We sell camera drones to hobby pilots and travellers through online shops, and our present range has nothing that folds.
We need a folding camera quadcopter that fits a jacket pocket or day bag and is ready to fly within a minute.

1. Picture: 4K video that stays level while the aircraft leans up to 30° to either side. In a steady hover the pilot can tilt the view from the horizon to straight down.
2. Flight time: 27 minutes on one battery in still air.
3. Mass: at most 340 g ready to fly.
4. Folded size: at most 160 × 110 × 65 mm, propellers included. It opens and closes by hand without tools, and the arms stay put in both positions.
5. Battery: changed by hand in the field. It charges from a 5 V, 3 A USB-C supply (socket mouth 8.34 × 2.56 mm).
6. Storage: a microSD card (15 × 11 × 1 mm) that the user can reach.
7. Position: holds its place by itself, with satellite reception and, low over a floor, without it.
8. Radio: control and live pictures to 3 km over open ground, at 2.4 and 5 GHz.
9. Weather: dry air, 0 to 40 °C.
10. Landing: takes a 5 g jolt without damage and without losing its battery. The camera must not touch flat ground at any angle.
11. Volume: 60,000 a year.
12. Cost: 55 dollars ex works, battery included.
13. Plant: we are a plastics moulder with a hand assembly line (screwdrivers, soldering irons, glue). Our presses do not reliably fill areas thinner than 0.8 mm, apart from an edge strip about 1 mm wide.

The designer's answer:

**What the numbers ask for**

I plan on 304 g. Each rotor then carries 0.304 × 9.81 / 4 = 0.75 N in hover. A 5 g landing puts 15 N on the aircraft, or 7.5 N on each of two front legs. A battery of about 98 g pulls on its catch with 4.8 N.

Flight time is the hardest need. Two 2,000 mAh cells hold 7.4 × 2 = 14.8 Wh. With a tenth left in reserve, 27 minutes allows 14.8 × 0.9 / 0.45 = 30 W.

**Choices that set the layout**

| Question | Taken | Rejected | Why |
|---|---|---|---|
| Where the arms fold | Two levels, front over rear | One level, side by side | Hinges 72 mm apart with arms of 70 and 76 mm must pass each other. A second 17.8 mm motor pad on each side takes 98 mm to about 134, over the 110 limit |
| Energy | Two cells | Three cells | 39 g more makes 343 g, over 340 |
| Camera axes | Roll and pitch | A third, for yaw | Another motor and bracket against a 55 dollar cost; the aircraft can turn itself |
| Arms | Moulded channel and cover | Carbon tube with bonded ends | Four tubes and eight joints per aircraft, and the wires and legs still need housings |

The rear arms swing forward low beside the hull. The front arms swing back above them, with their legs outside the rear hinges. The rear pair must therefore fold first.

**Rotors and the power they draw**

The rotors are 122 mm across. The rear rotors' tips pass about 7 mm from the hoods over their hinges, so there is little room to grow.

Ideal hover power is 0.75^1.5 / √(2 × 1.2 × 0.0117) = 3.9 W a rotor, or about 16 W in all. With blade, motor and electronics losses I estimate 39 W, still to be tested. That gives 14.8 × 0.9 / 39 = 0.34 h, about 20 minutes. Part of the loss is in the blades: they stay thick almost to the trailing edge so that our presses fill them.

| Axis | Needs | Has |
|---|---|---|
| Rotor, direct drive | About 6 N mm at 10,000 rpm in hover (estimate) | 8.7 N mm rated, 14 peak; 2 × 5 mm ball bearings |
| Camera roll | 0.34 N mm if unbalanced | 3 N mm rated, 6 peak, plus a balance weight |
| Camera pitch | 0.1 N mm for each millimetre that a 10 g camera is off balance | 3 N mm rated, 6 peak; a 6 × 10 mm ball bearing opposite the motor |
| Arm fold | Hold against 14 N mm of rotor reaction | 29 N mm from a sprung cam |

**Arms that stay put without rattling**

Each arm turns on a 3 mm steel pin and a 6 mm boss. A spring presses a keyed cam onto ramps on that boss. The spring is 5.9 mm free and 4.75 fitted, at 23.8 N/mm, so it gives 27 N. On 25° ramps at 2.25 mm radius that is 27 × 0.47 × 2.25 = 29 N mm. At each stop the cam still stands partway up its ramp, so it keeps pushing the arm against the stop.

The same spring keeps the arm from tipping under lift. Over the 3 mm radius of the retaining clip it resists 27 × 3 = 81 N mm; hover lift makes 0.75 × 76 = 57. Full thrust at 15,000 rpm is 2.25 times as much, 128 N mm, so the arm then rocks through its 0.1 mm bearing clearances.

Landing is the pin's worst case. A leg stands 78 mm from the hinge: 7.5 × 78 = 585 N mm, or 74 N over the 7.9 mm between the arm's two bearings. A pin held only at its foot would see 74 × 7.4 / 2.65 = 207 MPa, about the proof stress of 304 steel. A bore in the top shell therefore steadies its upper end.

**A camera that clears the ground**

The pitch axis is 19.6 mm above the ground. At the full 40° of roll, the end of the yoke still clears the ground by 2 mm. The front legs reach 32.8 mm below their arms to give that height.

The camera hangs in a yoke, and the yoke on a plate that floats on four silicone dampers. A 2.4 g brass weight sits in the yoke's right arm, 14.5 mm from the roll axis, against the pitch motor. Without it the roll motor would hold 2.4 × 14.5 × 0.00981 = 0.34 N mm all the time.

**Battery, boards and heat**

The battery slides in from the tail. Its case and the frame's tunnel taper together, leaving 0.12 mm a side when home and 0.16 where the contacts meet, well inside the 0.5 mm lead-ins of the contacts. Four 10 A blades, paired, carry the 18 A peak. The USB-C socket is in the battery's front face, so the battery comes out to charge.

The flight board lies above the battery and the video board below it. Processor and radio give off 3.5 W into a finned sink over the belly vents. Air enters at the eye grilles and the camera bay and leaves by slots at the roof's tail.

The satellite receiver sits under the roof. A downward camera is there to hold position indoors. The compass is in the nose, 45 mm from the battery leads. The card enters through the belly's right side.

**Wires across moving joints**

Motor wires run inside each arm, leave by a window in the root, pass round the hub and are soldered on top of the flight board. Strip antennas stand in the front legs, clear of the boards. The camera's loom passes through a hollow pivot with a 4.8 mm bore and loops behind the yoke.

**What each family is made of**

| Pieces | Material | Process |
|---|---|---|
| Shells, frame, yoke, caps, grilles, button, bezel, cell holder, camera and battery housings, latch | PC-ABS | Injection moulded, slides only where needed |
| Arms, covers with legs, blades | PA6-GF30 | Injection moulded; the arms need no slides |
| Gimbal mount, light bar, tip feet | PC | Injection moulded |
| Hinge cams | Acetal | Injection moulded |
| Hinge pins | Stainless steel 304 | Headed, grooved, moulded into the shell |
| Hinge springs | Spring steel | Coiled |
| Blade screws | Steel C10C | Headed, thread rolled |
| Heat sink | Aluminium A380 | Die-cast, drilled, tapped |
| Hollow pivot; balance weight | Brass C360 | Turned; sawn |
| Dampers | Silicone | Injected |
| Belly feet, leg pads, wire clamps | EPDM | Pressed |
| Cell pad | Foam | Die-cut |
| Boards | FR4 | Etched and soldered |

At 60,000 a year moulds pay for themselves, and they ask for draft on the deep walls. Motors, bearings, cells, camera, receiver, clips and small screws are bought.

**Building and mending it**

Arms, video board, gimbal and battery are built as units on the bench. The video board goes into the lower shell, then the arms drop on their pins and are clipped. The frame follows with the gimbal already hanging on it. The flight board is screwed down and the arm wires are soldered from above. The top shell, hinge caps, feet and blades close the job. Blades come off with one screw each.

**Check against the brief**

1. Picture: range met. Roll is controlled to ±35° for the 30° asked, and pitch reaches 100° down. Looking straight down leaves only 10° for a nose-up lean, and yaw is not steadied. Picture quality is to be tested.
2. Flight time: missed, about 20 minutes against 27. Larger cells that use up the 36 g left under 340 give only about 21.6 × 0.9 / 46 = 0.42 h, so thinner blades from an outside moulder must come with them; cell size and battery room have to be worked out, and the charger and larger sinks need a share of those 36 g, so only a flight can show whether cells and blades together reach 27 minutes.
3. Mass: met as drawn, 304 g against 340.
4. Folded: met, about 140 × 98 × 55 mm against 160 × 110 × 65, by hand, with the blades laid back along the arms; nothing locks them there, so a clip for them must be drawn. The arms hold when folded, and when open in hover. At full thrust they rock, as noted above: that stays open until the spring gives 128 / 3 = 43 N, and its room has to be worked out. Getting ready to fly within a minute is to be timed.
5. Battery: the change by hand is met, as a finger lifts the latch's 1.2 mm hook; it must come out to charge. Charging is not met yet: 5 V must be stepped up for two cells in series, and that circuit is not drawn yet. The battery board needs a step-up charger that balances both cells; its room between sockets and tabs is still to be found, and its heat beside the cells has to be tested.
6. Card: met with the arms open, an 11 mm card in a 14 mm pocket; a folded rear arm covers the slot.
7. Position hold: to be tested.
8. Radio range: to be tested.
9. Weather: not met on paper. I estimate the four rotor drivers at about 200 °C in 40 °C air, against a junction limit of 150. This is the first thing to measure, and they need larger sinks that bring the rise from 160 °C to below 110, even at 340 g, since a driver that cuts out drops the aircraft; the room under the roof has to be worked out. The belly sink at 40 °C and the cells' voltage at 0 °C are to be measured too. The larger sinks, the charger, the larger cells, the thinner blades, the stronger hinge springs and the blade clip are not in the model below yet, and they hold up its release.
10. Landing: jolt to be tested; with 74 × 7.4 / 10.2 = 54 N at the top shell's bore, the pin's worst section, its groove, works at 54 × 1.75 / 1.19 = 79 MPa, before the notch's own stress rise. The battery's catch goes into the same test. Camera clearance is met at rest, 2 mm at full roll; how far the dampers sag in a jolt is to be tested.
11. Volume: the processes suit it; the hand line's output is to be tested.
12. Cost: not costed; parts and labour must be priced before release. The two-axis gimbal, the moulded arms and their slide-free moulds serve it.
13. Plant: blades to be tested, vents met. The blades thin below 0.8 mm in their last 1.2 mm. The belly's 1 mm vent holes stand 1.8 mm apart in every direction, which leaves webs of 1.8 − 1 = 0.8 mm. That takes rows 1.56 mm apart in vents 4.9 mm wide; with rows 1.2 mm apart the webs would narrow to 0.5 mm. The battery's cap and latch are drawn for ultrasonic welding, which the hand line lacks: a welder, outside work or a glued joint has to be settled first.

design.py (build123d, millimetres) builds the pieces and their assembly, and ends with product, the parts list, where each made piece names the folder of its shop programs. Its other words: bodies: what moves as one, the first standing still; joins: how the copies of a body hold; joints: a tree, each at 0 in the pose drawn; after: joints that move first; holds_by: the pair that keeps a setting, or hand, or load; lifted: off the floor for this move; stops: copies that meet at the end of a range; followers: pushed along until they touch; springs: their two ends; cables: drawn only; order: each copy with the way it comes from, and how far; show: about six seconds of the product at work; comes_out: pulls right out; limbs: a latch, tab or flap that bends as part of its piece; yearly: how many are made in a year; spec: the ratings, loads, sizes and flows of such a product; drives: what moves each axis; tools: tool points with their payload; balances: it walks, flies, swims or balances. Part 1 of 3:

FILE: design.py
"""Folding camera quadcopter. The nose points to -y; the aircraft's left is +x."""

import functools
import math

from build123d import *


WALL, DRAFT, FINE_DRAFT = 1.2, 1.0, 0.6
SLOPE, FINE_SLOPE = math.tan(math.radians(DRAFT)), math.tan(math.radians(FINE_DRAFT))
SIDES = (1, -1)

# Thread-forming screws: pilot, clearance, well and boss
SHELL_SCREW, SHELL_PILOT, SHELL_CLEAR, SHELL_WELL, SHELL_BOSS = 1.7, 1.35, 1.9, 3.5, 3.8
SMALL_SCREW, SMALL_PILOT, SMALL_CLEAR, SMALL_WELL, SMALL_BOSS = 1.4, 1.1, 1.6, 3.0, 3.3
GLASS_FILLED_PILOT = 1.2

# Hull
BELLY, SEAM, NOSE_SEAM, SHELF_UNDER = 3.5, 32.6, 34.0, 27.6
HULL_HALF, CHIN_Y, TAIL_Y, SKIRT_HALF, SKIRT_LOW = 22.0, -15.0, 77.0, 23.3, 17.1
HULL_ROWS = [(-20, 18.6, 6.8), (-4, 18.6, 6.8), (-2, 16.9, 11.5), (38, 16.9, 11.5), (41, 18.6, 6.8), (80, 18.6, 6.8)]  # y, half the belly, top of the bilge
NOSE_PLAN = [(0, -56.6, 70), (19.6, -52.2, 3), (22.9, -46.4), (32.2, -42.2, 2), (32.9, -26)]  # x, y, corner radius
SHELF_PLAN = [(32.9, 1.5, 2), (21, 15.5)]
WING_PLAN = [(32.9, -10, 5), (SKIRT_HALF, -1.6)]
SHOULDER_UNDERSIDE = [(-60, 32.6), (-46, 32.4), (-28, SHELF_UNDER), (20, SHELF_UNDER)]  # y, z
SEAM_LINE = [(-70, NOSE_SEAM), (-34, NOSE_SEAM), (-25, SEAM)]
SKIRT_LINE = [(21, SEAM), (28, 22), (40, 20), (42, SKIRT_LOW), (90, SKIRT_LOW)]
CROWN_ROWS = [(-60, 45, 44.6, 43.4, 40.2), (-44, 47.6, 47, 44.6, 41.6), (-28, 49.6, 48.8, 46.2, 43.6), (-12, 50.6, 49.8, 46.6, 44.4), (4, 50.8, 50, 46, 43.6),
              (20, 50.6, 49.8, 45, 42.4), (36, 50.2, 49.4, 44.2, 41.4), (52, 49.6, 48.8, 44, 41.2), (68, 48.2, 47.4, 43.6, 40.8), (84, 46, 45.2, 42.4, 39.6)]  # y, then z at each of CROWN_X
CROWN_X = (0, 16, 22, 36)
TAIL_RAKE = [(TAIL_Y, 37.5), (67, 52)]  # y, z
BAY_PLAN = [(0, -51.4, 60), (13, -49.2), (20.7, -40.5), (20.7, -10)]
LUG_PLAN = [(18, 42.3), (SKIRT_HALF, 42.3), (34.2, 51, 2), (32.8, 67, 3), (29.8, 71.4, 2), (18, 74.6)]
LUG_TOP, LUG_ROOF = 5.6, (24.4, 21.0)  # the roof's height at the hull and at its edge
EYE_AT, EYE_SIZE = (27.2, 38.9), (7.8, 5.8)  # x and z; width and height
EYE_SURROUND, EYE_SLIT, GRILLE_HOLE, GRILLE_PITCH = (9.4, 8.0), 6.0, 0.7, 1.5
HOOD_CREASE, CHIN_LIP, CHIN_BEVEL = (19.3, 0.25), (2.0, 1.0), 1.2  # height and depth; length and height
BAR_Z, BAR_SIZE = 40.2, (25.0, 1.8)
VENTS = [(4.3, 1, 47), (12.2, 0, 43)]  # x, from y, to y
VENT_WIDTH, VENT_DEPTH, VENT_HOLE, VENT_PITCH, VENT_ROW = 4.9, 1.1, 1.0, 1.8, 1.56
OUTLET_WIDTH, OUTLET_PITCH, TAIL_OUTLETS, SIDE_OUTLETS = 1.2, 2.8, (11, (70.2, 75.4)), (5, (16.8, 20.8), 56.0)  # count and y; count, x and first y
BELLY_FOOT_AT, BELLY_FOOT_SIZE, FOOT_WELL_TOP, FOOT_PEG = (16.4, 61.0), (6.0, 13.0), 7.0, (4.4, 1.8)  # the peg: behind the well, diameter
FLOW_AT, FLOW_D, LAMP_AT, LAMP_D, STATIC_PORT_AT = (0, 56.0), 5.0, (0, 49.4), 3.0, (18.2, 35.5)
CARD_Y, CARD_X, CARD_SOCKET_SIZE = (25.8, 40.2), (-22.2, -18.0), (13.8, 14.4, 1.8)  # pocket and push-push socket for a microSD card, 11 x 15 x 1
CAP_PLAN, CAP_SCREW_AT, CAP_THICK, CAP_SEAT = [(22.7, -20.6), (31.6, -26.8), (31.6, 1), (22.7, 11.4)], (27.4, -2.0), 1.1, 28.5
NOSE_SCREW_AT, NOSE_SEAT = (18.2, -46.6), 33.9
SHOULDER_SCREW_AT, TAIL_SCREW_AT, TAIL_BOSS_TOP = (28.0, -21.2), (26.6, 67.8), 19.5
FORK_Y, FORK_WALL_Y = (42.0, 74.2), 57.0
GUARD_X, GUARD_END, GUARD_TOP = (18.65, 20.25), 55.6, 30.0
BUTTON_AT, BUTTON_D, BUTTON_SEAT, BUTTON_TOP, BUTTON_PLAY, BUTTON_TRAVEL = (0, 56.0), 7.0, 47.4, 48.7, 0.35, 0.3
PIN_BLISTER = (9.0, 46.5)  # over each front hinge pin: diameter, top

# Inside the body
DECK, DECK_THICK, DECK_HALF, DECK_Y = 38.6, 1.0, 20.1, (-43.0, 72.0)
DECK_TOP = DECK + DECK_THICK
BULKHEAD_Y, FRAME_FOOT, FRAME_FOOT_X, FRAME_FOOT_Y, FRAME_SCREW_AT = (-10.8, -9.1), 14.8, 13.2, (-7.0, -1.0), (16.0, -4.0)
RAIL_X, RAIL_Y, RAIL_RAMP, TUNNEL_WALLS, TUNNEL_PLAY, TOP_GUIDE_X = 14.6, (8.0, 72.0), (2.5, 0.7), [(19.4, (8, 24)), (19.8, (56, 70))], 0.12, (7.3, 8.3)  # the walls: outer x, y
DECK_WINDOWS = [((-10.4, 10.4), (-50, -10.9)), ((-7, 7), (-7.5, 3.5)), ((-7, 7), (8, 42)), ((-7, 7), (45, 60)),
                *[((side * RAIL_X, side * 22), ys) for side in SIDES for ys in ((24, 37), (43, 56))]]  # x and y: gimbal, looms, lightening, motor wires
DAMPER_NECK, DAMPER_BODY, DAMPER_WAIST, DAMPER_SPAN, DAMPER_LEAD_IN = 2.4, 4.6, 1.6, 3.2, 0.25
DAMPER_HEAD, DAMPER_TAIL, DAMPER_REACH = 3.4, 1.5, 2.9  # each head is a cone that runs out into a pull tail; how far it reaches from the body once that is cut
GIMBAL_DAMPERS = [(side * 15.5, y) for y in (-37.0, -18.0) for side in SIDES]
SATELLITE_DAMPERS = [(side * 12.6, y) for y in (2.4, 15.2) for side in SIDES]
FLOAT_Z = DECK_TOP + DAMPER_SPAN
FLIGHT_AT, FLIGHT_SIZE, FLIGHT_HOLES, FLIGHT_THICK = (0, 45.0, 41.2), (37.0, 48.0), [(side * 9.5, y) for y in (-21, 21) for side in SIDES], 1.0
VIDEO_Z, BOARD_THICK, VIDEO_HOLES = 11.4, 0.8, [(side * x, y) for x, y in ((8.3, -3), (9.5, 50)) for side in SIDES]
VIDEO_PLAN, CARD_TAB = [(12, -6, 1), (12, 0.5, 1), (17.5, 0.5, 1), (17.5, 43, 1), (12.5, 43, 1), (12.5, 61, 1)], (-19.8, (25.4, 40.2))  # the tab over the card socket: x, y
SINK_Y, SINK_LOW, SINK_BASE, SINK_DRAFT, SINK_SCREWS = (1.0, 45.0), 6.1, 1.2, 2.0, [(11.2, 12.0), (-11.2, 12.0), (5.6, 42.8)]
SINK_FINS, FIN_PITCH, FIN_THICK = 10, 2.8, 1.25
PROCESSOR_AT, PROCESSOR_SIZE, RADIO_AT, RADIO_SIZE, CHIP_THICK, THERMAL_PAD, THERMAL_GAP = (0, 18.0), 10.0, (3.0, 34.0), 7.0, 0.9, 1.0, 0.75
DRIVER_X, DRIVER_SIZE, DRIVER_SINK = 10.3, (7.0, 5.0, 1.0), (9.0, 3.5)
NOSE_BOARD, NOSE_BOARD_Y, NOSE_PEG_X = (27.0, 6.0), -48.4, 11.8
# Wire holes and plugs, on their boards
FRONT_PADS, REAR_PADS, LAMP_PADS, SUPPLY_PADS = (16.6, -12.0), (16.6, 4.0), (16.6, 9.2), (2.2, -21.2)
LINK_PLUG, SATELLITE_PLUG, NOSE_FEED_PLUG, NOSE_PLUG = (0, 11.4), (0, -16.4), (-15.9, -19.6), (-6.0, 0)
FEED_PLUG, GIMBAL_FEED_PLUG, CAMERA_PLUG, ANTENNA_PLUG, CARD_SOCKET = (0, -2.8), (6.6, 3.0), (0, 7.6), (14.9, 3.4), (-12.5, 33.0)
MOTOR_PLUG, INLET_PLUG, COAX_PLUGS, COAX_SOCKET = (4.6, 11.4), (10.5, 3.2), [(-10.9, -3.4), (-6.5, -3.4)], (10.8, 2.6, 1.6)
CELL_TABS, PHASE_PITCH, LAMP_PITCH = (11.0, 5.9), 2.0, 1.6
PHASE_WIRE, LAMP_WIRE, SUPPLY_WIRE, PLUG_WIRE, COAX_LOOM = 0.85, 0.5, 1.8, 0.39, 1.2  # AWG 26, 32 and 18 in FEP; AWG 32 for JST SUR; twenty micro-coaxial wires of AWG 44, taped
CLAMP_LENGTH, CLAMP_THICK, CLAMP_X, CLAMP_WIRE_X, CLAMP_SQUEEZE = 14.8, 1.5, (15.6, 21.3), 20.3, 0.12
GIMBAL_BOARD, GIMBAL_BOARD_Y, GIMBAL_BOARD_HOLES = (26.0, 28.0), -28.0, [(6.0, -11.3), (-6.0, -11.3)]

# Battery: x across, y up, z the way it slides in
BATTERY_AT, CASE_SIZE, CASE_LENGTH, CASE_WALL, CASE_R, CASE_DRAFT, CASE_CHAMFER = (0, 83.5, 25.5), (36.6, 21.2), 77.3, 1.0, 2.0, 0.5, 0.8
CASE_SLOPE = math.tan(math.radians(CASE_DRAFT))
CELL_SIZE, CELL_START, CELL_PAD, CELL_FOAM = (32.0, 8.4, 60.0), 3.5, (28.0, 7.0), 5.0
PACK_BOARD, PACK_BOARD_Z, PACK_SCREW_X, PACK_LEDGES, HOLDER_RIM, TAB_SLOT = (32.6, 17.2), 68.2, 13.8, (-9.0, 0, 9.0), 1.0, (5.0, 1.6)
CONTACT_SIZE, CONTACT_Y, CONTACT_PITCH, CONTACT_BLADE, CONTACT_LEAD_IN, USB_Y = (13.0, 5.0), 3.5, 2.8, (0.6, 3.0, 5.0), 0.5, -3.8
CONTACT_X = [(k - 1.5) * CONTACT_PITCH for k in range(4)]
USB_MOUTH = (8.34, 2.56)  # USB-C receptacle
HEADER_WALL_Y = (4.0, 5.2)
TAIL_CAP_SIZE, TAIL_CAP_DROP, TAIL_CAP_DEPTH = (41.0, 26.4), 1.3, 6.5
LATCH_HALF, LATCH_SILL, LATCH_ROOT_Y, LATCH_PAD_Y, LATCH_LOW = 9.5, 6.2, (54.0, 62.0), (77.2, 81.0), 2.6
LATCH_ROOT, LATCH_THICK, LATCH_CATCH, LATCH_RAKE, LATCH_STOP = 1.6, 1.2, 1.2, 0.4, 8.3

# Arms: x runs from the hinge to the motor, z from the root's underside
ARM_HALF, ROOT_HEIGHT, COVER, PAD_R, PAD_BLEND = 4.8, 9.0, 1.0, 8.9, 5.0
PAD_OFFSET = PAD_R - ARM_HALF
FRONT_PIVOT, FRONT_SWEEP, FRONT_LENGTH, FRONT_PAD_TOP, FRONT_FOLD = (27.5, -12.6, SEAM + 0.2), -29.5, 70.0, 10.2, 115.3
REAR_PIVOT, REAR_SWEEP, REAR_LENGTH, REAR_PAD_TOP, REAR_FOLD = (28.3, 59.4, LUG_TOP + 0.2), 32.5, 76.0, 8.2, 122.6
FRONT_BACK = [(-8, ROOT_HEIGHT), (90, ROOT_HEIGHT)]  # x, z
REAR_BACK = [(-8, ROOT_HEIGHT), (15, ROOT_HEIGHT), (18, 11), (63, 11), (70, REAR_PAD_TOP - 0.1), (90, REAR_PAD_TOP - 0.1)]
REAR_KEEL, KEEL_NOTCH = 0.9, (17.8, 10.2)  # the rear cover's depth under the root; its start at the inner and outer face
LEG_TURN, LEG_OUT, LEG_TOP_SIZE, LEG_TIP_SIZE, LEG_PAD = 10.0, 8.2, (8.0, 11.6), (5.0, 8.0), 0.8
TIP_FOOT_AT, TIP_FOOT_BASE, TIP_FOOT_TIP = (REAR_LENGTH + 0.5, 1.0), (12.0, 7.6), (8.0, 3.6)
TIP_FOOT_SPIGOT, LAMP_BOARD = (8.4, 5.2), (8.4, 5.4)
ARM_SCREWS, ARM_WELL, WINDOW_END = (22.0, -18.0), 1.4, 10.5  # the screws from the hinge and from the motor
ROOT_WALL, ROOT_END, LIP_TOP, WEB_TOP = 2.2, 15.0, 2.2, 5.0

# Hinge detent
HUB_D, HUB_PLAY, CAM_D, CAM_SEAT, CAM_THICK, CAM_EAR = 8.0, 0.1, 6.0, 1.0, 1.3, (2.0, 3.0)  # the ears: width, height
CAM_RISE, CAM_RAMP, LOBE_TIP, RAMP_BORE = 0.6, 32.0, 20.0, 3.2  # the ramp and the lobe's tip in degrees about the pin: the flanks rise at 25 degrees
RAMP_LEAD = 8.0  # at each stop the cam stands this far up its ramp, and so holds the arm against the stop
CAM_LIFT = CAM_RISE * (1 - RAMP_LEAD / CAM_RAMP)
CAM_REST = CAM_SEAT + 2 * CAM_RISE - CAM_LIFT
PIN_D, PIN_HEAD, PIN_DEPTH, PIN_TOP, PIN_POINT = 3.0, (4.0, 0.9), 1.3, 12.4, 0.4
SHIM_D, SHIM_BORE, SHIM = 7.0, 3.2, 0.5  # nylon washer M3
CLIP_GROOVE, CLIP_D, CLIP_THICK, CLIP_GAP, GROOVE_WIDTH = 2.3, 6.0, 0.6, 1.94, 0.65  # E-clip DIN 6799, size 2.3
CLIP_TOP = ROOT_HEIGHT + SHIM + CLIP_THICK
PIN_BOSS = CLIP_TOP + 0.25
SPRING_D, SPRING_WIRE, SPRING_FREE, SPRING_COILS = 5.2, 0.8, 5.9, 2
SPRING_FITTED = ROOT_HEIGHT - WALL - CAM_REST - CAM_THICK

# Rotors
BELL_D, BELL_HEIGHT, BELL_GAP, SEAT_DEPTH = 17.5, 6.5, 0.4, 2.4
BELL_TOP = SEAT_DEPTH + BELL_GAP + BELL_HEIGHT
MOTOR_TURN, MOTOR_HOLES_R, MOTOR_SCREW, TUBE_D, TUBE_TOP, STATOR_D, BELL_LID = 20.0, 5.0, 1.6, 6.4, 7.0, 14.8, 2.1
FRONT_AZIMUTH, REAR_AZIMUTH, BLADE_SWING = 44.0, 40.0, (-123.5, 142.5)  # a blade swings until it meets its twin's screw
STOWED_ROTOR, STOWED_BLADES = 220.0, (-42.0, 134.0)
SHOULDER_D, SHOULDER, BLADE_HEAD, BLADE_THREAD, THREAD_RELIEF = 2.4, 2.6, (4.2, 1.0), 2.0, 0.4
BLADE_PIVOT, BLADE_EYE_D, BLADE_EYE, BLADE_TAIL, BLADE_CAMBER = 5.5, 5.8, 2.4, 0.3, 0.05  # the trailing edge's thickness; camber over chord
BLADE_FORM = [(0, 0, 0), (0, 0.95, 0), (0.25, 1.4, 1.35), (0.65, 0.8, 1.35)]  # control points of a side: shares of the chord from the nose, of the thickness and of the camber
BLADE_HEEL = (0.6, 1.3)  # the last one: its distance from the trailing edge and its thickness, which keep the taper short enough to fill
BLADE_ROWS = [(1, 1.9, 1.2, -1.9, 1.2, 2.0), (4.5, 2.9, 1.9, -2.9, 0.8, 1.7), (8, 4.4, 3.5, -7, 0.3, 1.4), (13, 5.4, 4.3, -7.8, 0.2, 1.3), (20, 6, 4.2, -7, 0.3, 1.2),
              (28, 6, 3.8, -5.7, 0.8, 1.1), (37, 5.4, 3.4, -4.3, 1.3, 1.05), (46, 4.3, 3.1, -3.1, 1.7, 1.0), (52, 3.2, 2.9, -2.4, 2.0, 1.0), (54.5, 2.1, 2.7, -1.7, 2.1, 0.95),
              (55.6, 1, 2.6, -0.7, 2.3, 0.95)]  # station; y and z of the leading edge, of the trailing edge; thickness

# Gimbal: x along the pitch axis, y up, z along the roll axis
GIMBAL_AT, ROLL_POSE, PITCH_POSE = (0, -39.5, 19.6), -5.0, 19.0
CAMERA_SIZE, CAMERA_R, CAMERA_FRONT, CAMERA_BACK = (21.5, 17.5), 4.8, 10.5, 8.5
DRUM_D, DRUM_IN, DRUM_OUT = 16.0, 11.2, 17.6
YOKE_HALF, YOKE_FRONT, YOKE_BACK, ROLL_DRUM_BACK = 6.5, -14.6, -20.0, -23.3
LENS_X, BEZEL_X, BEZEL_SIZE = 3.2, 1.2, (13.4, 9.4)
ROLL_DRUM_D, DRUM_CAP, DRUM_BOSS, DRUM_BOSS_D = 17.4, 1.0, 1.6, 11.0
GIMBAL_MOTOR_D, GIMBAL_BORE, GIMBAL_HOLES_R, GIMBAL_SHOULDER, GIMBAL_HUB, GIMBAL_HUB_D, GIMBAL_FLAT = 12.6, 13.4, 3.8, 6.05, 8.6, 4.0, 1.5
PITCH_MOTOR_X, ROLL_MOTOR_Z, MOUNT_THICK = CAMERA_SIZE[0] / 2 + GIMBAL_SHOULDER, -24.2, 1.4
BEARING_X, BEARING_SIZE, BEARING_RING = 12.1, (6.0, 10.0, 3.0), 7.2  # bearing MR106, bonded on both rings
PIVOT_D, PIVOT_BORE, PIVOT_LENGTH, PIVOT_FLANGE = 5.97, 4.8, 6.9, (7.0, 0.5)  # the camera's plug, 1.1 x 3.5 in section, passes the bore end-on
ROLL_STOP, ROLL_LUG, ROLL_LUG_Z, ROLL_BLOCK, ROLL_PILOT = 40.0, (3.0, 11.0), (-23.0, -20.4), (2.2, -21.0), 0.5  # the lug: width, reach; each block: width, z of its tip
WEIGHT_SIZE, LOOM_FORK_X, MOUNT_WEB, MOUNT_CHANNEL = (3.2, 8.0, 11.0), -8.8, 10.4, 4.1
PITCH_STOP_X, PITCH_STOP_REACH, LOOM_SLOT = (3.4, 6.4), 11.4, 2.4
CAMERA_WALL, CAMERA_CHEEK, SENSOR_Z, CAMERA_SCREWS, LENS_D, BEZEL_PEG = 1.1, 8.1, 1.6, [(-4.2, 4.1), (-4.2, -4.1)], 7.0, (-2.8, 0)


def outline(points, inset=0.0):
    """A flat face through anticlockwise corners (x, y) or (x, y, radius), drawn in by inset."""
    corners, ends, edges = [Vector(p[0], p[1]) for p in points], [], []
    for k, corner in enumerate(corners):
        before, after = (corner - corners[k - 1]).normalized(), (corners[(k + 1) % len(corners)] - corner).normalized()
        turn = math.atan2(before.cross(after).Z, before.dot(after))
        inward = Vector(-before.Y - after.Y, before.X + after.X).normalized()
        corner = corner + inward * (inset / math.cos(turn / 2))
        radius = max(points[k][2] - math.copysign(1, turn) * inset, 0.7) if len(points[k]) > 2 else 0
        run = radius * math.tan(abs(turn) / 2)
        ends.append((corner - before * run, corner + inward * math.copysign(radius / math.cos(turn / 2) - radius, turn), corner + after * run))
    for k, (start, middle, end) in enumerate(ends):
        if (end - start).length > 1e-6:
            edges.append(Edge.make_three_point_arc(start, middle, end))
        if (ends[(k + 1) % len(ends)][0] - end).length > 1e-6:
            edges.append(Edge.make_line(end, ends[(k + 1) % len(ends)][0]))
    return Face(Wire(edges))


def both_sides(half):
    """The corners of a symmetric plan, from those of its +x half."""
    return [*half, *[(-p[0], *p[1:]) for p in reversed(half) if p[0]]]


def handed(half, side):
    return half if side > 0 else [(-p[0], *p[1:]) for p in reversed(half)]


def oblong(size, radius=0.0, at=(0, 0), inset=0.0):
    return outline([(at[0] + i * size[0] / 2, at[1] + j * size[1] / 2, *([radius] if radius else [])) for i, j in ((-1, -1), (1, -1), (1, 1), (-1, 1))], inset)


def drafted(face, start, end, draft=DRAFT):
    """The face at height start, drawn to height end and narrowing on the way."""
    solid = Solid.extrude_taper(face, (0, 0, abs(end - start)), draft) if draft else Solid.extrude(face, (0, 0, abs(end - start)))
    return Pos(0, 0, start) * (solid if end > start else solid.mirror(Plane.XY))


def blended(*sections):
    """A ruled loft through (face, height) pairs."""
    return Solid.make_loft([Pos(0, 0, z) * face.outer_wire() for face, z in sections], ruled=True)


def post(at, start, end, d, draft=DRAFT):
    """A boss or core pin, d across at start and narrowing toward end."""
    plane, length = Plane((at[0], at[1], start), z_dir=(0, 0, end - start)), abs(end - start)
    return Solid.make_cone(d / 2, d / 2 - length * math.tan(math.radians(draft)), length, plane) if draft else Solid.make_cylinder(d / 2, length, plane)


def pin(at, start, end, d):
    return post(at, start, end, d, 0)


def rib(xs, ys, start, end, draft=FINE_DRAFT):
    """A rib or pocket between two x and two y, narrowing from start to end."""
    (x0, x1), (y0, y1) = sorted(xs), sorted(ys)
    return drafted(outline([(x0, y0), (x1, y0), (x1, y1), (x0, y1)]), start, end, draft)


def brick(xs, ys, zs):
    return rib(xs, ys, min(zs), max(zs), 0)


def across(points, half=120.0):
    """A side profile of (y, z) corners, run from x = -half to half."""
    return Solid.extrude(Face(Wire.make_polygon([(-half, y, z) for y, z in points])), (2 * half, 0, 0))


def lengthwise(points, start=-120.0, end=120.0):
    """A profile of (x, z) corners, run along y."""
    return Solid.extrude(Face(Wire.make_polygon([(x, start, z) for x, z in points])), (0, end - start, 0))


def closed(line, level, shift=0.0):
    """A line, raised by shift and closed to a profile at that level."""
    return [*[(u, z + shift) for u, z in line], (line[-1][0], level), (line[0][0], level)]


def cut(*tools):
    add(list(tools), mode=Mode.SUBTRACT)


def keep(tool):
    add(tool, mode=Mode.INTERSECT)


def mirrored(piece, plane):
    with BuildPart() as twin:
        add(piece)
        mirror(about=plane, mode=Mode.REPLACE)
    return twin.part


# ---------------------------------------------------------------- the body's skin


@functools.cache
def crown(inset=0.0):
    """All that lies under the roof: an arched spine, a bevel and a flank on each side."""
    sections = []
    for y, *heights in CROWN_ROWS:
        top, spine, eave, flank = [Vector(x, y, z - inset * 1.1) for x, z in zip(CROWN_X, heights)]
        right = [spine, eave, flank, Vector(flank.X, y, 0)]
        corners = [*right, *[Vector(-p.X, y, p.Z) for p in reversed(right)]]
        sections.append(Wire([Edge.make_three_point_arc(corners[-1], top, spine), *[Edge.make_line(a, b) for a, b in zip(corners, corners[1:])]]))
    return Solid.make_loft(sections)


@functools.cache
def canopy(inset=0.0):
    """The top shell's outer body, or its room, down to well below the seam."""
    low = SKIRT_LOW - 2 - inset
    with BuildPart() as body:
        add(drafted(outline(both_sides([*NOSE_PLAN, *WING_PLAN, (SKIRT_HALF, TAIL_Y)]), inset - (SEAM - low) * FINE_SLOPE), low, 55, FINE_DRAFT))
        keep(crown(inset))
        keep(across([(-70, 0), (TAIL_Y + 1, 0), (TAIL_Y + 1 - inset * 1.2, TAIL_RAKE[0][1] - 1.5), (TAIL_RAKE[1][0] - inset * 1.2, TAIL_RAKE[1][1]), (-70, TAIL_RAKE[1][1])]))
    return body.part


def lug_roof(side, inset=0.0):
    """The top shell's hood over a rear hinge."""
    with BuildPart() as hood:
        add(drafted(outline(handed(LUG_PLAN, side), inset), SKIRT_LOW - inset, 26))
        keep(lengthwise([(side * (SKIRT_HALF - 0.8 + inset), 0), (side * (SKIRT_HALF - 0.6 + inset), LUG_ROOF[0] - inset), (side * 35, LUG_ROOF[1] - inset), (side * 35, 0)]))
    return hood.part


@functools.cache
def hull(inset=0.0):
    """The lower shell's tub, or its room: a flat belly and bilges that are scalloped amidships."""
    sections = []
    for y, belly, bilge in HULL_ROWS:
        half = [(belly - inset * 0.5, BELLY + inset), (HULL_HALF - (SEAM - bilge) * SLOPE - inset, bilge + inset * 0.35), (HULL_HALF - inset + (1 + inset) * SLOPE, SEAM + 1 + inset)]
        sections.append(Wire.make_polygon([(x, y, z) for x, z in both_sides(half)]))
    with BuildPart() as tub:
        add(Solid.make_loft(sections, ruled=True))
        keep(across([(CHIN_Y + 1 - 3 * inset, 0), (TAIL_Y - SEAM * SLOPE - inset, 0), (TAIL_Y - inset, SEAM + inset), (CHIN_Y - 2 - 3 * inset, SEAM + inset)]))
    return tub.part


@functools.cache
def shoulders(inset=0.0):
    """The lower shell's rim round the gimbal bay, running back into the shelves that carry the front arms."""
    with BuildPart() as rim:
        add(drafted(outline(both_sides([*NOSE_PLAN, *SHELF_PLAN]), inset), NOSE_SEAM + inset, SHELF_UNDER - 1))
        cut(across(closed(SHOULDER_UNDERSIDE, 0, inset)))
        cut(drafted(outline(both_sides([*BAY_PLAN[:-1], (BAY_PLAN[-1][0], 30)]), -inset), 40, 20, FINE_DRAFT))
    return rim.part


def arm_plan(length, inset=0.0):
    """An arm from above: round root, straight inner face, and the motor's pad standing out on the outer side."""
    half, pad, blend, centre = ARM_HALF - inset, PAD_R - inset, PAD_BLEND + inset, Vector(length, PAD_OFFSET)
    fillet_at = Vector(length - math.sqrt((pad + blend) ** 2 - (half + blend - PAD_OFFSET) ** 2), half + blend)
    meet, start = centre + (fillet_at - centre).normalized() * pad, Vector(fillet_at.X, half)
    return Face(Wire([
        Edge.make_line((0, -half), (length, -half)),
        Edge.make_three_point_arc((length, -half), (length + pad, PAD_OFFSET), meet),
        Edge.make_three_point_arc(meet, fillet_at + ((meet + start) / 2 - fillet_at).normalized() * blend, start),
        Edge.make_line(start, (0, half)),
        Edge.make_three_point_arc((0, half), (-half, 0), (0, -half))]))


LEG_PLACE = Pos(FRONT_LENGTH, PAD_OFFSET) * Rot(0, 0, LEG_TURN) * Pos(LEG_OUT, 0)
LEG_LENGTH = FRONT_PIVOT[2] - LEG_PAD


def leg_section(size, inset=0.0, shift=0.0):
    """A leg's section, with broad chamfers on its outer side."""
    x, y, chamfer = size[0] / 2, size[1] / 2, size[1] / 6
    return LEG_PLACE * Pos(shift, 0) * outline([(-x, -y, 1), (x - chamfer, -y), (x, chamfer - y), (x, y - chamfer), (x - chamfer, y), (-x, y, 1)], inset)


def blade_side(row, way):
    """The back (way 1) or the face (-1) of a section, from the nose to the trailing edge."""
    station, lead, lead_z, trail, trail_z, thickness = row
    nose, chord = Vector(station, lead, lead_z), Vector(0, trail - lead, trail_z - lead_z)
    heel = min(BLADE_HEEL[0] / chord.length, 0.25)
    form = [*[(along, thick * thickness, arch) for along, thick, arch in BLADE_FORM], (1 - heel, BLADE_HEEL[1], 3 * heel), (1, BLADE_TAIL, 0)]
    return Edge.make_bezier(*[nose + chord * along + Vector(0, 0, way * thick / 2 + arch * BLADE_CAMBER * chord.length) for along, thick, arch in form])


def blade_section(row):
    """A cambered aerofoil with a round nose and a thin trailing edge."""
    back, face = (blade_side(row, way) for way in SIDES)
    return Wire([back, Edge.make_line(back @ 1, face @ 1), face])


# ---------------------------------------------------------------- where the links stand


class Arm:
    """One folding arm. hand is 1 where its pad stands out toward its own +y, and -1 on the mirrored arm."""

    def __init__(self, front, side):
        pivot, sweep, self.length, self.pad_top, fold = (FRONT_PIVOT, FRONT_SWEEP, FRONT_LENGTH, FRONT_PAD_TOP, FRONT_FOLD) if front else (REAR_PIVOT, REAR_SWEEP, REAR_LENGTH, REAR_PAD_TOP, REAR_FOLD)
        self.front, self.side, self.hand = front, side, -side if front else side
        self.name = ("front " if front else "rear ") + ("left" if side > 0 else "right")
        self.back = FRONT_BACK if front else REAR_BACK
        self.fold, self.heading, self.height = -self.hand * fold, 90 - side * (90 - sweep), max(z for _, z in self.back)
        self.place = Pos(side * pivot[0], *pivot[1:]) * Rot(0, 0, self.heading)
        self.screws = [(ARM_SCREWS[0], 0), (self.length + ARM_SCREWS[1], 0)]
        self.motor = self.place * Pos(self.length, self.hand * PAD_OFFSET, self.pad_top - SEAT_DEPTH) * Rot(0, 0, self.hand * MOTOR_TURN)
        self.azimuth = 90 + self.hand * (FRONT_AZIMUTH if front else REAR_AZIMUTH)  # hand 1 turns anticlockwise
        self.rotor = Pos(self.motor.position) * Rot(0, 0, self.azimuth)
        self.blades = [self.rotor * Rot(0, 0, turn) * Pos(BLADE_PIVOT, 0, BELL_TOP) for turn in (0, 180)]

    def point(self, x, y, z):
        return (self.place * Pos(x, self.hand * y, z)).position

    def way(self, x, y, z):
        return self.point(x, y, z) - self.point(0, 0, 0)


ARMS = FRONT_LEFT, FRONT_RIGHT, REAR_LEFT, REAR_RIGHT = [Arm(front, side) for front in (True, False) for side in SIDES]
FLIP = Rot(180, 0, 0)
FORWARD = Rot(90, 0, 0)  # z toward the nose, y up
GIMBAL = Pos(GIMBAL_AT) * FORWARD
YOKE = GIMBAL * Rot(0, 0, ROLL_POSE)
CAMERA = YOKE * Rot(PITCH_POSE, 0, 0)
BATTERY = Pos(BATTERY_AT) * FORWARD
LEFTWARD, RIGHTWARD = Rot(0, 90, 0), Rot(0, -90, 0)  # z along +x, along -x


def pair(at):
    return [(side * at[0], *at[1:]) for side in SIDES]


def ring(radius, count, start=0.0):
    return [(radius * math.cos(math.radians(start + 360 * k / count)), radius * math.sin(math.radians(start + 360 * k / count))) for k in range(count)]


EYE_TILT = math.atan2(NOSE_PLAN[3][1] - NOSE_PLAN[2][1], NOSE_PLAN[3][0] - NOSE_PLAN[2][0])
FACET = Rot(0, math.degrees(EYE_TILT), 0)
EYE_AHEAD = (EYE_SIZE[0] * math.cos(EYE_TILT), EYE_SIZE[1])


def eye_place(side):
    """In the middle of an eye, z forward and x outward."""
    y = NOSE_PLAN[2][1] + (EYE_AT[0] - NOSE_PLAN[2][0]) * math.tan(EYE_TILT) + (EYE_AT[1] - EYE_SURROUND[1] / 2 - SEAM) * FINE_SLOPE
    return Pos(side * EYE_AT[0], y, EYE_AT[1]) * FORWARD * Rot(0, 0, 90 - side * 90)


# ---------------------------------------------------------------- shells


def oval(size, inset=0.0):
    return oblong(size, min(size) / 2 - 0.05, inset=inset)


def eye_opening(side):
    return eye_place(side) * drafted(oval(EYE_AHEAD, -25 * FINE_SLOPE), 25, -3.6, FINE_DRAFT)


def bar_opening():
    return Pos(0, NOSE_PLAN[0][1], BAR_Z) * FORWARD * drafted(oval(BAR_SIZE, -0.15), 10, -6, FINE_DRAFT)


def arm_notch(side):
    """The gap in the top shell's wall that a front arm swings in; its front end is the stop when open. Folded, the leg lands on the rear hinge's hood."""
    inner, outer = (FRONT_LEFT.point(x, ARM_HALF + 0.04, 0) for x in (-7, 14))
    plan = [(inner.X, inner.Y), (outer.X, outer.Y), (outer.X, WING_PLAN[-1][1] + 0.1), (inner.X, WING_PLAN[-1][1] + 0.1)]
    return drafted(outline(handed(plan, side)), SEAM - 1, FRONT_PIVOT[2] + ROOT_HEIGHT + SHIM, FINE_DRAFT)


def eye_slit(side):
    return Pos(0, 0, NOSE_SEAM - EYE_AT[1]) * eye_place(side) * FACET * brick((-EYE_SLIT / 2, EYE_SLIT / 2), (-0.7, 0.7), (-1.6, 1))


def battery_gate():
    return rib((-SKIRT_HALF + WALL - 0.2, SKIRT_HALF - WALL + 0.2), (TAIL_Y - 5, TAIL_Y + 3), 10, TAIL_RAKE[0][1] - 0.6)


def hood_crease(side):
    """A shallow step across the front face of a rear hinge's hood."""
    (x0, y0), (x1, y1) = LUG_PLAN[1][:2], LUG_PLAN[2][:2]
    face = Pos(side * x0, y0) * Rot(0, 0, math.degrees(math.atan2(y1 - y0, side * (x1 - x0))))
    return face * rib((1, 16), (-side * 2, side * (HOOD_CREASE[1] + 0.2)), 27, HOOD_CREASE[0])


def outlets():
    """Slots in the tail and in the bevels, by which the air from the eyes and the gimbal's bay leaves behind the rotors' drivers."""
    (tail, ys), (beside, xs, first), half = TAIL_OUTLETS, SIDE_OUTLETS, OUTLET_WIDTH / 2
    return [*[rib((x - half, x + half), ys, 49, 37.5) for x in [(k - (tail - 1) / 2) * OUTLET_PITCH for k in range(tail)]],
            *[rib([side * x for x in xs], (y - half, y + half), 50, 41) for side in SIDES for y in [first + k * OUTLET_PITCH for k in range(beside)]]]


def make_top_shell():
    with BuildPart() as shell:
        add(canopy())
        cut(across(closed(SEAM_LINE + SKIRT_LINE, 0)))
        add([*[lug_roof(side) - hood_crease(side) for side in SIDES], *[post(at, PIN_BLISTER[1] - 1.6, PIN_BLISTER[1], PIN_BLISTER[0], 40) for at in pair(FRONT_PIVOT)]])
        cut(canopy(WALL), *[lug_roof(side, WALL) for side in SIDES])
        cut(*[arm_notch(side) for side in SIDES], *[eye_slit(side) for side in SIDES], battery_gate())
        cut(bar_opening(), *[eye_opening(side) for side in SIDES], *outlets())
        # bosses under the roof, for screws, hinge pins and the button, and ribs that brace the front pins
        under_roof = [*[post(at, 50, NOSE_SEAT + 1, SMALL_BOSS + 0.3, FINE_DRAFT) for at in pair(NOSE_SCREW_AT)],
                      *[post(at, 50, SEAM, SHELL_BOSS + 0.2, FINE_DRAFT) for at in pair(SHOULDER_SCREW_AT)],
                      *[post(at, 50, FRONT_PIVOT[2] + PIN_BOSS, PIN_D + 3.4) for at in pair(FRONT_PIVOT)],
                      *[rib((x - 1.2, x + 1.2), (y, FRONT_PIVOT[1]), 50, FRONT_PIVOT[2] + PIN_BOSS + 0.1) for x, y in pair(SHOULDER_SCREW_AT)],
                      *[rib((x - 0.8, x + 0.8), (y - 14, y), 50, NOSE_SEAM + 0.5) for x, y in pair(SHOULDER_SCREW_AT)],
                      post(BUTTON_AT, 52, BUTTON_SEAT + BUTTON_PLAY, BUTTON_D + 2.6)]
        add([boss & crown(WALL / 2) for boss in under_roof])
        for side, pivot, screw in zip(SIDES, pair(REAR_PIVOT), pair(TAIL_SCREW_AT)):
            add([boss & lug_roof(side, WALL / 2) for boss in (post(pivot, 25, SKIRT_LOW, PIN_D + 3.4), post(screw, 25, TAIL_BOSS_TOP, SHELL_WELL + 2.2))])
            add(post(pivot, SKIRT_LOW + 1, pivot[2] + PIN_BOSS, PIN_D + 3))
            cut(post(screw, 25, TAIL_BOSS_TOP + WALL, SHELL_WELL + 0.15), pin(screw, 18, 25, SHELL_CLEAR))
        cut(*[arm.place * pin((0, 0), ROOT_HEIGHT, PIN_TOP + 0.25, PIN_D + HUB_PLAY) for arm in ARMS],
            *[pin(at, NOSE_SEAT, NOSE_SEAT + 5.7, SMALL_PILOT) for at in pair(NOSE_SCREW_AT)],
            *[pin(at, SEAM - 1, SEAM + 5.6, SHELL_PILOT) for at in pair(SHOULDER_SCREW_AT)],
            pin(BUTTON_AT, 45, 55, BUTTON_D + 0.3))
        cut(post(BUTTON_AT, BUTTON_TOP + 2, BUTTON_TOP, BUTTON_D + 4.3, 45))  # a dish for the finger
    return shell.part


def hump(start, end, root, crest):
    """A hump on a face cam, between two angles about the pin, with a radial ramp at each end."""
    rows = [(start, root), (start + CAM_RAMP, crest), (end - CAM_RAMP, crest), (end, root)]
    base = root - math.copysign(0.3, crest - root)
    sections = [Rot(0, 0, angle) * Wire.make_polygon([(1, 0, base), (CAM_D, 0, base), (CAM_D, 0, z), (1, 0, z)]) for angle, z in rows]
    return Solid.make_loft(sections, ruled=True) & tube(CAM_D - 0.2, RAMP_BORE, -2, 4)


def cam_seat(arm):
    """The boss that an arm turns on, with two humps that the cam climbs between open and folded."""
    foot, (start, end) = LOBE_TIP / 2 - RAMP_LEAD, sorted((0, arm.fold))
    with BuildPart() as seat:
        add([pin((0, 0), -0.6, CAM_SEAT, CAM_D), *[hump(turn + start + foot, turn + end - foot, CAM_SEAT, CAM_SEAT + CAM_RISE) for turn in (0, 180)]])
    return arm.place * seat.part


def shoulder_tray(side, inset=0.0):
    """The room in a shoulder, ahead of the hinge cap."""
    return shoulders(WALL - inset) & drafted(outline(handed([(19, -42.5), (36, -42.5), (36, -31.5), (19, -19.7)], side), -inset), 36, 26)


def cap_pocket(side, inset=0.0):
    return drafted(outline(handed(CAP_PLAN, side), -inset), SHELF_UNDER - 1, SEAM - WALL + inset, FINE_DRAFT)


def fork_gap(side):
    return rib((side * 18.7, side * 40), FORK_Y, SEAM + 2, LUG_TOP)


def tail_gates():
    return [rib((-CASE_SIZE[0] / 2 - 0.6, CASE_SIZE[0] / 2 + 0.6), (TAIL_Y - 4, TAIL_Y + 2), SEAM + 2, FRAME_FOOT),
            rib((-LATCH_HALF - 0.7, LATCH_HALF + 0.7), (TAIL_Y - 4, TAIL_Y + 2), FRAME_FOOT + 1, LATCH_SILL)]


def vent(side, x, start, end, grow=0.0):
    return drafted(oblong((VENT_WIDTH, end - start), 0.8, (side * x, (start + end) / 2), -grow), BELLY + grow, BELLY + VENT_DEPTH + grow, 3)


def card_window():
    return rib(CARD_X, CARD_Y, BELLY - 1, VIDEO_Z)


def make_lower_shell():
    with BuildPart() as shell:
        add([hull(), shoulders()])
        cut(across(closed([*SEAM_LINE, (90, SEAM)], 60)))
        add([drafted(outline(handed(LUG_PLAN, side)), LUG_TOP, BELLY, 3) for side in SIDES])
        cut(hull(WALL), *[tool(side) for side in SIDES for tool in (shoulder_tray, cap_pocket)])
        cut(*[fork_gap(side) for side in SIDES], *tail_gates())
        # the card's pocket is closed up to its socket, so that a card can go nowhere else
        add(rib((CARD_X[0], CARD_X[1] + 1.1), (CARD_Y[0] - 1, CARD_Y[1] + 0.3), BELLY + 1, VIDEO_Z - CARD_SOCKET_SIZE[2] - 0.15) & hull(WALL / 2))
        cut(card_window())
        # the chin: a lip with a step in its middle, bevelled below
        lip_top = BELLY + WALL + CHIN_LIP[1]
        add([rib((-20, 20), (CHIN_Y, CHIN_Y + 0.6 + CHIN_LIP[0]), BELLY, lip_top) & hull(), rib((-7, 7), (CHIN_Y + 0.7, CHIN_Y + 1.7), BELLY + 1, lip_top + 0.8)])
        cut(across([(CHIN_Y, BELLY + CHIN_BEVEL + 0.7), (CHIN_Y, BELLY), (CHIN_Y + 0.7 + CHIN_BEVEL, BELLY)], HULL_HALF))
        # belly: four sunk vents, pierced in three staggered rows
        add([vent(side, *row, 1.0) for side in SIDES for row in VENTS])
        cut(*[vent(side, *row) for side in SIDES for row in VENTS])
        cut(*[pin((side * x + row * VENT_ROW, start + 1.3 + (k + 0.5 * (row == 0)) * VENT_PITCH), BELLY, BELLY + 3, VENT_HOLE)
              for side in SIDES for x, start, end in VENTS for row in (-1, 0, 1) for k in range(int((end - start - 1.8) / VENT_PITCH) + abs(row))])
        add(post(FLOW_AT, BELLY + 0.5, BELLY - 0.5, FLOW_D + 2.6, 10))
        cut(pin(FLOW_AT, 0, 7, FLOW_D + 0.3), pin(LAMP_AT, 0, 7, LAMP_D + 0.2), pin(STATIC_PORT_AT, 0, 11, 1.4))
        # bosses for the video board and the frame
        add([*[post(at, BELLY + 0.6, VIDEO_Z, SMALL_BOSS + 0.2) for at in VIDEO_HOLES],
             *[post(at, BELLY + 0.6, FRAME_FOOT - WALL, SHELL_BOSS + 0.3) for at in pair(FRAME_SCREW_AT)],
             *[post(at, BELLY + 0.6, FOOT_WELL_TOP + WALL, SHELL_WELL + 2.2) for at in pair(BELLY_FOOT_AT)]])
        cut(*[pin(at, VIDEO_Z, VIDEO_Z - 4, SMALL_PILOT) for at in VIDEO_HOLES], *[pin(at, FRAME_FOOT, FRAME_FOOT - 6.8, SHELL_PILOT) for at in pair(FRAME_SCREW_AT)],
            *[post(at, BELLY, FOOT_WELL_TOP, SHELL_WELL + 0.1) for at in pair(BELLY_FOOT_AT)], *[pin((x, y + FOOT_PEG[0]), 0, 7, FOOT_PEG[1]) for x, y in pair(BELLY_FOOT_AT)])
        cut(*[pin(at, 0, 10, SHELL_CLEAR) for at in pair(BELLY_FOOT_AT)])
        # nose and shelves
        add([*[post(at, NOSE_SEAT - 0.6, NOSE_SEAT + 1, SMALL_WELL + 1.4) for at in pair(NOSE_SCREW_AT)],
             *[post(at, SEAM - 0.6, SHELF_UNDER + CAP_THICK, PIN_HEAD[0] + 2.5) for at in pair(FRONT_PIVOT)], *[post(at, SEAM - 0.6, CAP_SEAT + 0.9, SMALL_BOSS) for at in pair(CAP_SCREW_AT)]])
        cut(*[pin(at, 30, NOSE_SEAT, SMALL_WELL) for at in pair(NOSE_SCREW_AT)], *[pin(at, 28, 36, SMALL_PILOT) for at in pair(CAP_SCREW_AT)], *[pin(at, 30, 36, SHELL_CLEAR) for at in pair(SHOULDER_SCREW_AT)])
        cut(*[pin(at, 30, 36, SMALL_CLEAR) for at in pair(NOSE_SCREW_AT)])
        # rear forks: the post is the stop when folded, the block behind the root the stop when open
        for arm, screw in zip((REAR_LEFT, REAR_RIGHT), pair(TAIL_SCREW_AT)):
            side, base = arm.side, LUG_TOP - 0.4
            add([rib((side * 19.5, side * (REAR_PIVOT[0] - ARM_HALF - 0.1)), (FORK_Y[0] + 1.6, FORK_Y[0] + 4), base, SKIRT_LOW - 0.1),
                 rib((side * 20.3, side * 21.6), (FORK_WALL_Y, FORK_Y[1] - 1.8), base, SKIRT_LOW - 0.1),
                 rib((side * 21, screw[0]), (screw[1] - 0.6, screw[1] + 0.6), base, SKIRT_LOW - 1),
                 arm.place * rib((2.4, 7), (side * (ARM_HALF + 0.03), side * (ARM_HALF + 2.6)), -0.6, ROOT_HEIGHT),
                 post(screw, base, TAIL_BOSS_TOP, SHELL_BOSS + 0.5)])
            cut(pin(screw, TAIL_BOSS_TOP, TAIL_BOSS_TOP - 5.6, SHELL_PILOT))
        # sills and guards that carry the hull's walls past the forks, and keep the rear wires from the battery
        for side in SIDES:
            add([rib((side * 17.2, side * 18.9), (FORK_Y[0] - 1.2, BELLY_FOOT_AT[1] - 1.8), BELLY + 1, VIDEO_Z - 0.6),
                 rib((side * 17.3, side * 22), (FORK_Y[0] - 1.8, FORK_Y[0] - 0.05), BELLY + 1, VIDEO_Z - 0.7) & hull(WALL / 2)])
            inner, outer = (side * x for x in GUARD_X)
            add([rib((inner, outer), (FORK_Y[0] - 1.6, GUARD_END), LUG_TOP - 0.1, GUARD_TOP), rib((inner + side * 0.1, side * 21.3), (FORK_Y[0] - 1.7, FORK_Y[0] - 0.1), VIDEO_Z - 1.5, GUARD_TOP - 0.1)])
        add([cam_seat(arm) for arm in ARMS])
        cut(*[arm.place * make_hinge_pin() for arm in ARMS])
    return shell.part


def frame_well(side, low):
    """The opening in the deck over one of the frame's front feet."""
    return rib((side * (FRAME_FOOT_X - 0.5), side * (DECK_HALF - 0.95)), (FRAME_FOOT_Y[0] - 0.3, FRAME_FOOT_Y[1] + 0.3), DECK_TOP + 1, low)


def tunnel_side(y):
    return CASE_SIZE[0] / 2 - (BATTERY_AT[1] - y) * CASE_SLOPE + TUNNEL_PLAY


def battery_way(side):
    """What a slide forms on each side of the tunnel: rail and wall taper with the battery, and centre its nose before the contacts meet."""
    sections = []
    for y, drop in ((RAIL_Y[0] - 0.5, 0), (RAIL_Y[1] - RAIL_RAMP[0], 0), (RAIL_Y[1], RAIL_RAMP[1]), (RAIL_Y[1] + 30, RAIL_RAMP[1])):
        low, high = case_underside(y) - 0.05 - drop, DECK - (DECK_Y[1] - y) * CASE_SLOPE
        sections.append(Wire.make_polygon([(side * x, y, z) for x, z in ((RAIL_X, low), (tunnel_side(y), low), (tunnel_side(y), high), (RAIL_X, high))]))
    return Solid.make_loft(sections, ruled=True)


def damper_hole(at, face, way):
    """Chamfered on the face that the damper's head is pulled in from."""
    return pin(at, face, face + 1.2 * way, DAMPER_NECK) + post(at, face, face + DAMPER_LEAD_IN * way, DAMPER_NECK + 2 * DAMPER_LEAD_IN, 45)

def make_inner_frame():
    """The battery tunnel's deck, walls and rails, the gimbal bay's back wall, and two arms for the dampers."""
    low, end = FRAME_FOOT - WALL, RAIL_Y[1] - 1
    over_case = [(y, 2 * BATTERY_AT[2] - case_underside(y) + TUNNEL_PLAY + lift) for y, lift in ((0, 0), (end - RAIL_RAMP[0], 0), (end + 0.5, RAIL_RAMP[1]))]
    with BuildPart() as frame:
        add(drafted(outline(both_sides([(DECK_HALF - 4, DECK_Y[0]), (DECK_HALF, DECK_Y[0] + 4), (DECK_HALF, DECK_Y[1])])), DECK, DECK_TOP))
        for side in SIDES:
            rail = outline(handed([(RAIL_X, RAIL_Y[0]), *[(tunnel_side(y), y) for y in RAIL_Y], (RAIL_X, RAIL_Y[1])], side))
            add([drafted(rail, low + 2.4, low), drafted(rail, DECK, DECK - 1), *[rib((side * (RAIL_X + 1), side * x), ys, DECK, low) for x, ys in TUNNEL_WALLS]])
            cut(battery_way(side))
        cut(*[brick(xs, ys, (DECK - 1, DECK_TOP + 1)) for xs, ys in DECK_WINDOWS])
        add(rib((-DECK_HALF + 0.2, DECK_HALF - 0.2), BULKHEAD_Y, DECK, BELLY + WALL + 2) & hull(WALL + 0.25).fuse(brick((-21, 21), (-12, -8), (20, 40))))
        cut(*[rib((side * x, side * (x + 1.2)), (-12, -8), BELLY, 15) for side in SIDES for x in (6.2, 8.6, 11, 13.4, 15.8)])
        for side in SIDES:
            add([rib((side * (DECK_HALF - 1.5), side * DECK_HALF), (BULKHEAD_Y[0] + 0.4, FRAME_FOOT_Y[1] + 0.8), DECK, low),
                 rib((side * (DECK_HALF - 1.1), side * DECK_HALF), (DECK_Y[0] + 4.5, BULKHEAD_Y[0] + 0.6), DECK, NOSE_SEAM + 0.4),
                 rib((side * 8.6, side * 10), (BULKHEAD_Y[0] + 0.6, HEADER_WALL_Y[1] - 0.3), DECK, 24),
                 rib([side * x for x in TOP_GUIDE_X], (HEADER_WALL_Y[1], end), DECK, 34) - across(closed(over_case, 30))])
            cut(frame_well(side, FRAME_FOOT))
            add(rib((side * FRAME_FOOT_X, side * (DECK_HALF - 0.5)), FRAME_FOOT_Y, FRAME_FOOT, low))
        add(rib((-9.6, 9.6), (HEADER_WALL_Y[0] - 0.1, HEADER_WALL_Y[1] + 0.1), DECK, 23.5))
        cut(rib((-CONTACT_SIZE[0] / 2 - 0.1, CONTACT_SIZE[0] / 2 + 0.1), (2, 7), 22, BATTERY_AT[2] + CONTACT_Y + CONTACT_SIZE[1] / 2))
        board_posts = [(x, y + FLIGHT_AT[1]) for x, y in FLIGHT_HOLES]
        add([*[post(at, low + 0.2, FOOT_WELL_TOP + WALL, SHELL_BOSS + 0.2) for at in pair(BELLY_FOOT_AT)], *[pin(at, DECK - 1, FLIGHT_AT[2], SMALL_BOSS) for at in board_posts]])
        cut(*[pin(at, FOOT_WELL_TOP, FOOT_WELL_TOP + 6.8, SHELL_PILOT) for at in pair(BELLY_FOOT_AT)], *[pin(at, 10, 16, SHELL_CLEAR) for at in pair(FRAME_SCREW_AT)],
            *[pin(at, DECK - 2, 42, SMALL_PILOT) for at in board_posts], *[damper_hole(at, DECK_TOP, -1) for at in GIMBAL_DAMPERS + SATELLITE_DAMPERS])
    return frame.part


def make_hinge_cap_left():
    with BuildPart() as cap:
        add([drafted(outline(CAP_PLAN, 0.12), SHELF_UNDER, SHELF_UNDER + CAP_THICK), post(CAP_SCREW_AT, SHELF_UNDER + 0.5, CAP_SEAT + 0.9, SMALL_WELL + 1.9)])
        cut(pin(CAP_SCREW_AT, SHELF_UNDER, CAP_SEAT, SMALL_WELL))
        cut(pin(CAP_SCREW_AT, SHELF_UNDER, SEAM, SMALL_CLEAR))
    return cap.part


def make_hinge_cap_right():
    return mirrored(make_hinge_cap_left(), Plane.YZ)


def make_eye_grille():
    """An oval mesh in a square surround lets air in under the roof; its webs are wide enough to fill"""
    holes = [((i + j % 2 / 2) * GRILLE_PITCH, j * GRILLE_PITCH * 0.87) for i in range(-3, 3) for j in range(-2, 3)]
    with BuildPart() as grille:
        add([FACET * drafted(oblong(EYE_SURROUND, 2.6), 0, 1, 26), drafted(oval(EYE_AHEAD, 0.02), 3, -4, FINE_DRAFT) & (FACET * brick((-6, 6), (-6, 6), (-0.6, 0.2)))])
        cut(FACET * drafted(oval(EYE_SIZE, 0.1), 1.1, 0.6, 26))
        cut(*[pin(at, 4, -4, GRILLE_HOLE) for at in holes if math.hypot(at[0] / 2.85, at[1] / 2.3) < 1])
    return grille.part


def make_light_bar():
    """The opal strip in the brow; z points forward from the lamp board that it carries."""
    home = (Pos(0, NOSE_BOARD_Y, BAR_Z) * FORWARD).inverse()
    with BuildPart() as bar:
        add(drafted(oblong(NOSE_BOARD, 1), 1, 8))
        keep(home * canopy(WALL + 0.1))
        cut(home * canopy(2 * WALL + 0.1))
        add(drafted(oval(BAR_SIZE), 1, 8, FINE_DRAFT) & (home * (canopy(0.05) - canopy(1.5 * WALL))))
        for at in pair((NOSE_PEG_X, 0)):
            add([post(at, 3.6, 0, 2.8), pin(at, 0.2, -BOARD_THICK - 0.4, 1.4)])
    return bar.part


def make_power_button():
    """A cap that is pressed onto the switch's plunger, and lies below the roof; z = 0 is the top of its flange."""
    plunger = FLIGHT_AT[2] + FLIGHT_THICK + SWITCH_HEIGHT - BUTTON_SEAT
    with BuildPart() as button:
        add([pin((0, 0), 0, -1, BUTTON_D + 1.8), post((0, 0), 0, BUTTON_TOP - BUTTON_SEAT, BUTTON_D)])
        chamfer(button.edges().sort_by(Axis.Z)[-1], 0.4)
        add(pin((0, 0), 0, plunger - 1.6, PLUNGER_D + 2))
        cut(pin((0, 0), plunger, -3, PLUNGER_D - 0.08))
    return button.part


def make_belly_foot():
    """Self-adhesive; z = 0 is the belly; its plug hides the frame's screw."""
    with BuildPart() as foot:
        add(blended((oval(BELLY_FOOT_SIZE), 0), (oval(BELLY_FOOT_SIZE, 0.6), -BELLY + 0.4), (oval(BELLY_FOOT_SIZE, 1), -BELLY)))
        add([post((0, 0), 0, 1.8, SHELL_WELL), pin((0, FOOT_PEG[0]), 0, WALL, FOOT_PEG[1] - 0.1)])
    return foot.part


def make_damper():
    """Silicone isolator, 30 Shore A, drawn through a plate at each end by a tail that is then cut off; z = 0 is the top of the lower plate."""
    neck, body, head, tail = DAMPER_NECK / 2, DAMPER_BODY / 2, DAMPER_HEAD / 2, DAMPER_TAIL / 2
    lower = [(0, -DAMPER_REACH), (tail, -DAMPER_REACH), (head, -1.3), (head, -1), (neck, -1), (neck, 0), (body - 0.2, 0), (body, 0.4), (body - 0.3, 0.8), (DAMPER_WAIST / 2, 1.1)]
    with BuildPart() as damper:
        with BuildSketch(Plane.XZ):
            Polygon(*lower, *[(r, DAMPER_SPAN - z) for r, z in reversed(lower)], align=None)
        revolve()
    return damper.part


def make_wire_clamp():
    """A comb under the flight board's edge: an arm's wires are pressed into it from outside, bent over and soldered on top; z = 0 is the board's underside."""
    lamps, edge, ends = LAMP_PADS[1] - REAR_PADS[1], FLIGHT_SIZE[0] / 2, (-CLAMP_LENGTH / 2, CLAMP_LENGTH / 2)
    slots = [*[(k * PHASE_PITCH, PHASE_WIRE) for k in (-1, 0, 1)], *[(end * lamps + side * LAMP_PITCH / 2, LAMP_WIRE) for end in SIDES for side in SIDES]]
    with BuildPart() as clamp:
        add([rib(CLAMP_X, ends, 0, -CLAMP_THICK), rib((edge, edge + 0.7), ends, 0, FLIGHT_THICK / 2)])
        for y, wire in slots:
            half = (wire - CLAMP_SQUEEZE) / 2
            flank = [(edge + 0.9, half), (CLAMP_X[1] - 0.4, half), (CLAMP_X[1] + 0.1, half + 0.3)]
            cut(drafted(outline([*[(x, y - v) for x, v in flank], *[(x, y + v) for x, v in reversed(flank)]]), -2, 1, 0))
    return clamp.part


# ---------------------------------------------------------------- arms, hinges and rotors


def arm_body(arm, inset=0.0):
    """An arm's channel, or the room in it, which ends under the motor's seat."""
    pad, low = (arm.length, PAD_OFFSET), COVER - inset
    with BuildPart() as body:
        add(drafted(arm_plan(arm.length, inset * (1 - SLOPE)), low, 12))
        if arm.front:
            add(blended((leg_section(LEG_TOP_SIZE, inset), low), (leg_section((LEG_TOP_SIZE[0] - 2, LEG_TOP_SIZE[1] - 2), inset, -0.9), 12)))
        roof = lengthwise(closed(arm.back, -5, -inset))
        keep(roof if inset else roof + pin(pad, 0, arm.pad_top, 2 * PAD_R + 0.6))
        if inset:
            cut(pin(pad, arm.pad_top - SEAT_DEPTH - inset, 15, 2 * PAD_R + 0.6 + (0 if arm.front else 2 * inset)))
    return body.part


def root_window():
    """The opening round the hub, between the root's two plates, by which the wires leave."""
    return drafted(outline([(-8, -8), (WINDOW_END, -8), (WINDOW_END, -1), (1, -1), (1, 8), (-8, 8)]), -1, ROOT_HEIGHT - ROOT_WALL)


def motor_seat(arm):
    return Pos(arm.length, PAD_OFFSET, arm.pad_top - SEAT_DEPTH) * Rot(0, 0, MOTOR_TURN)
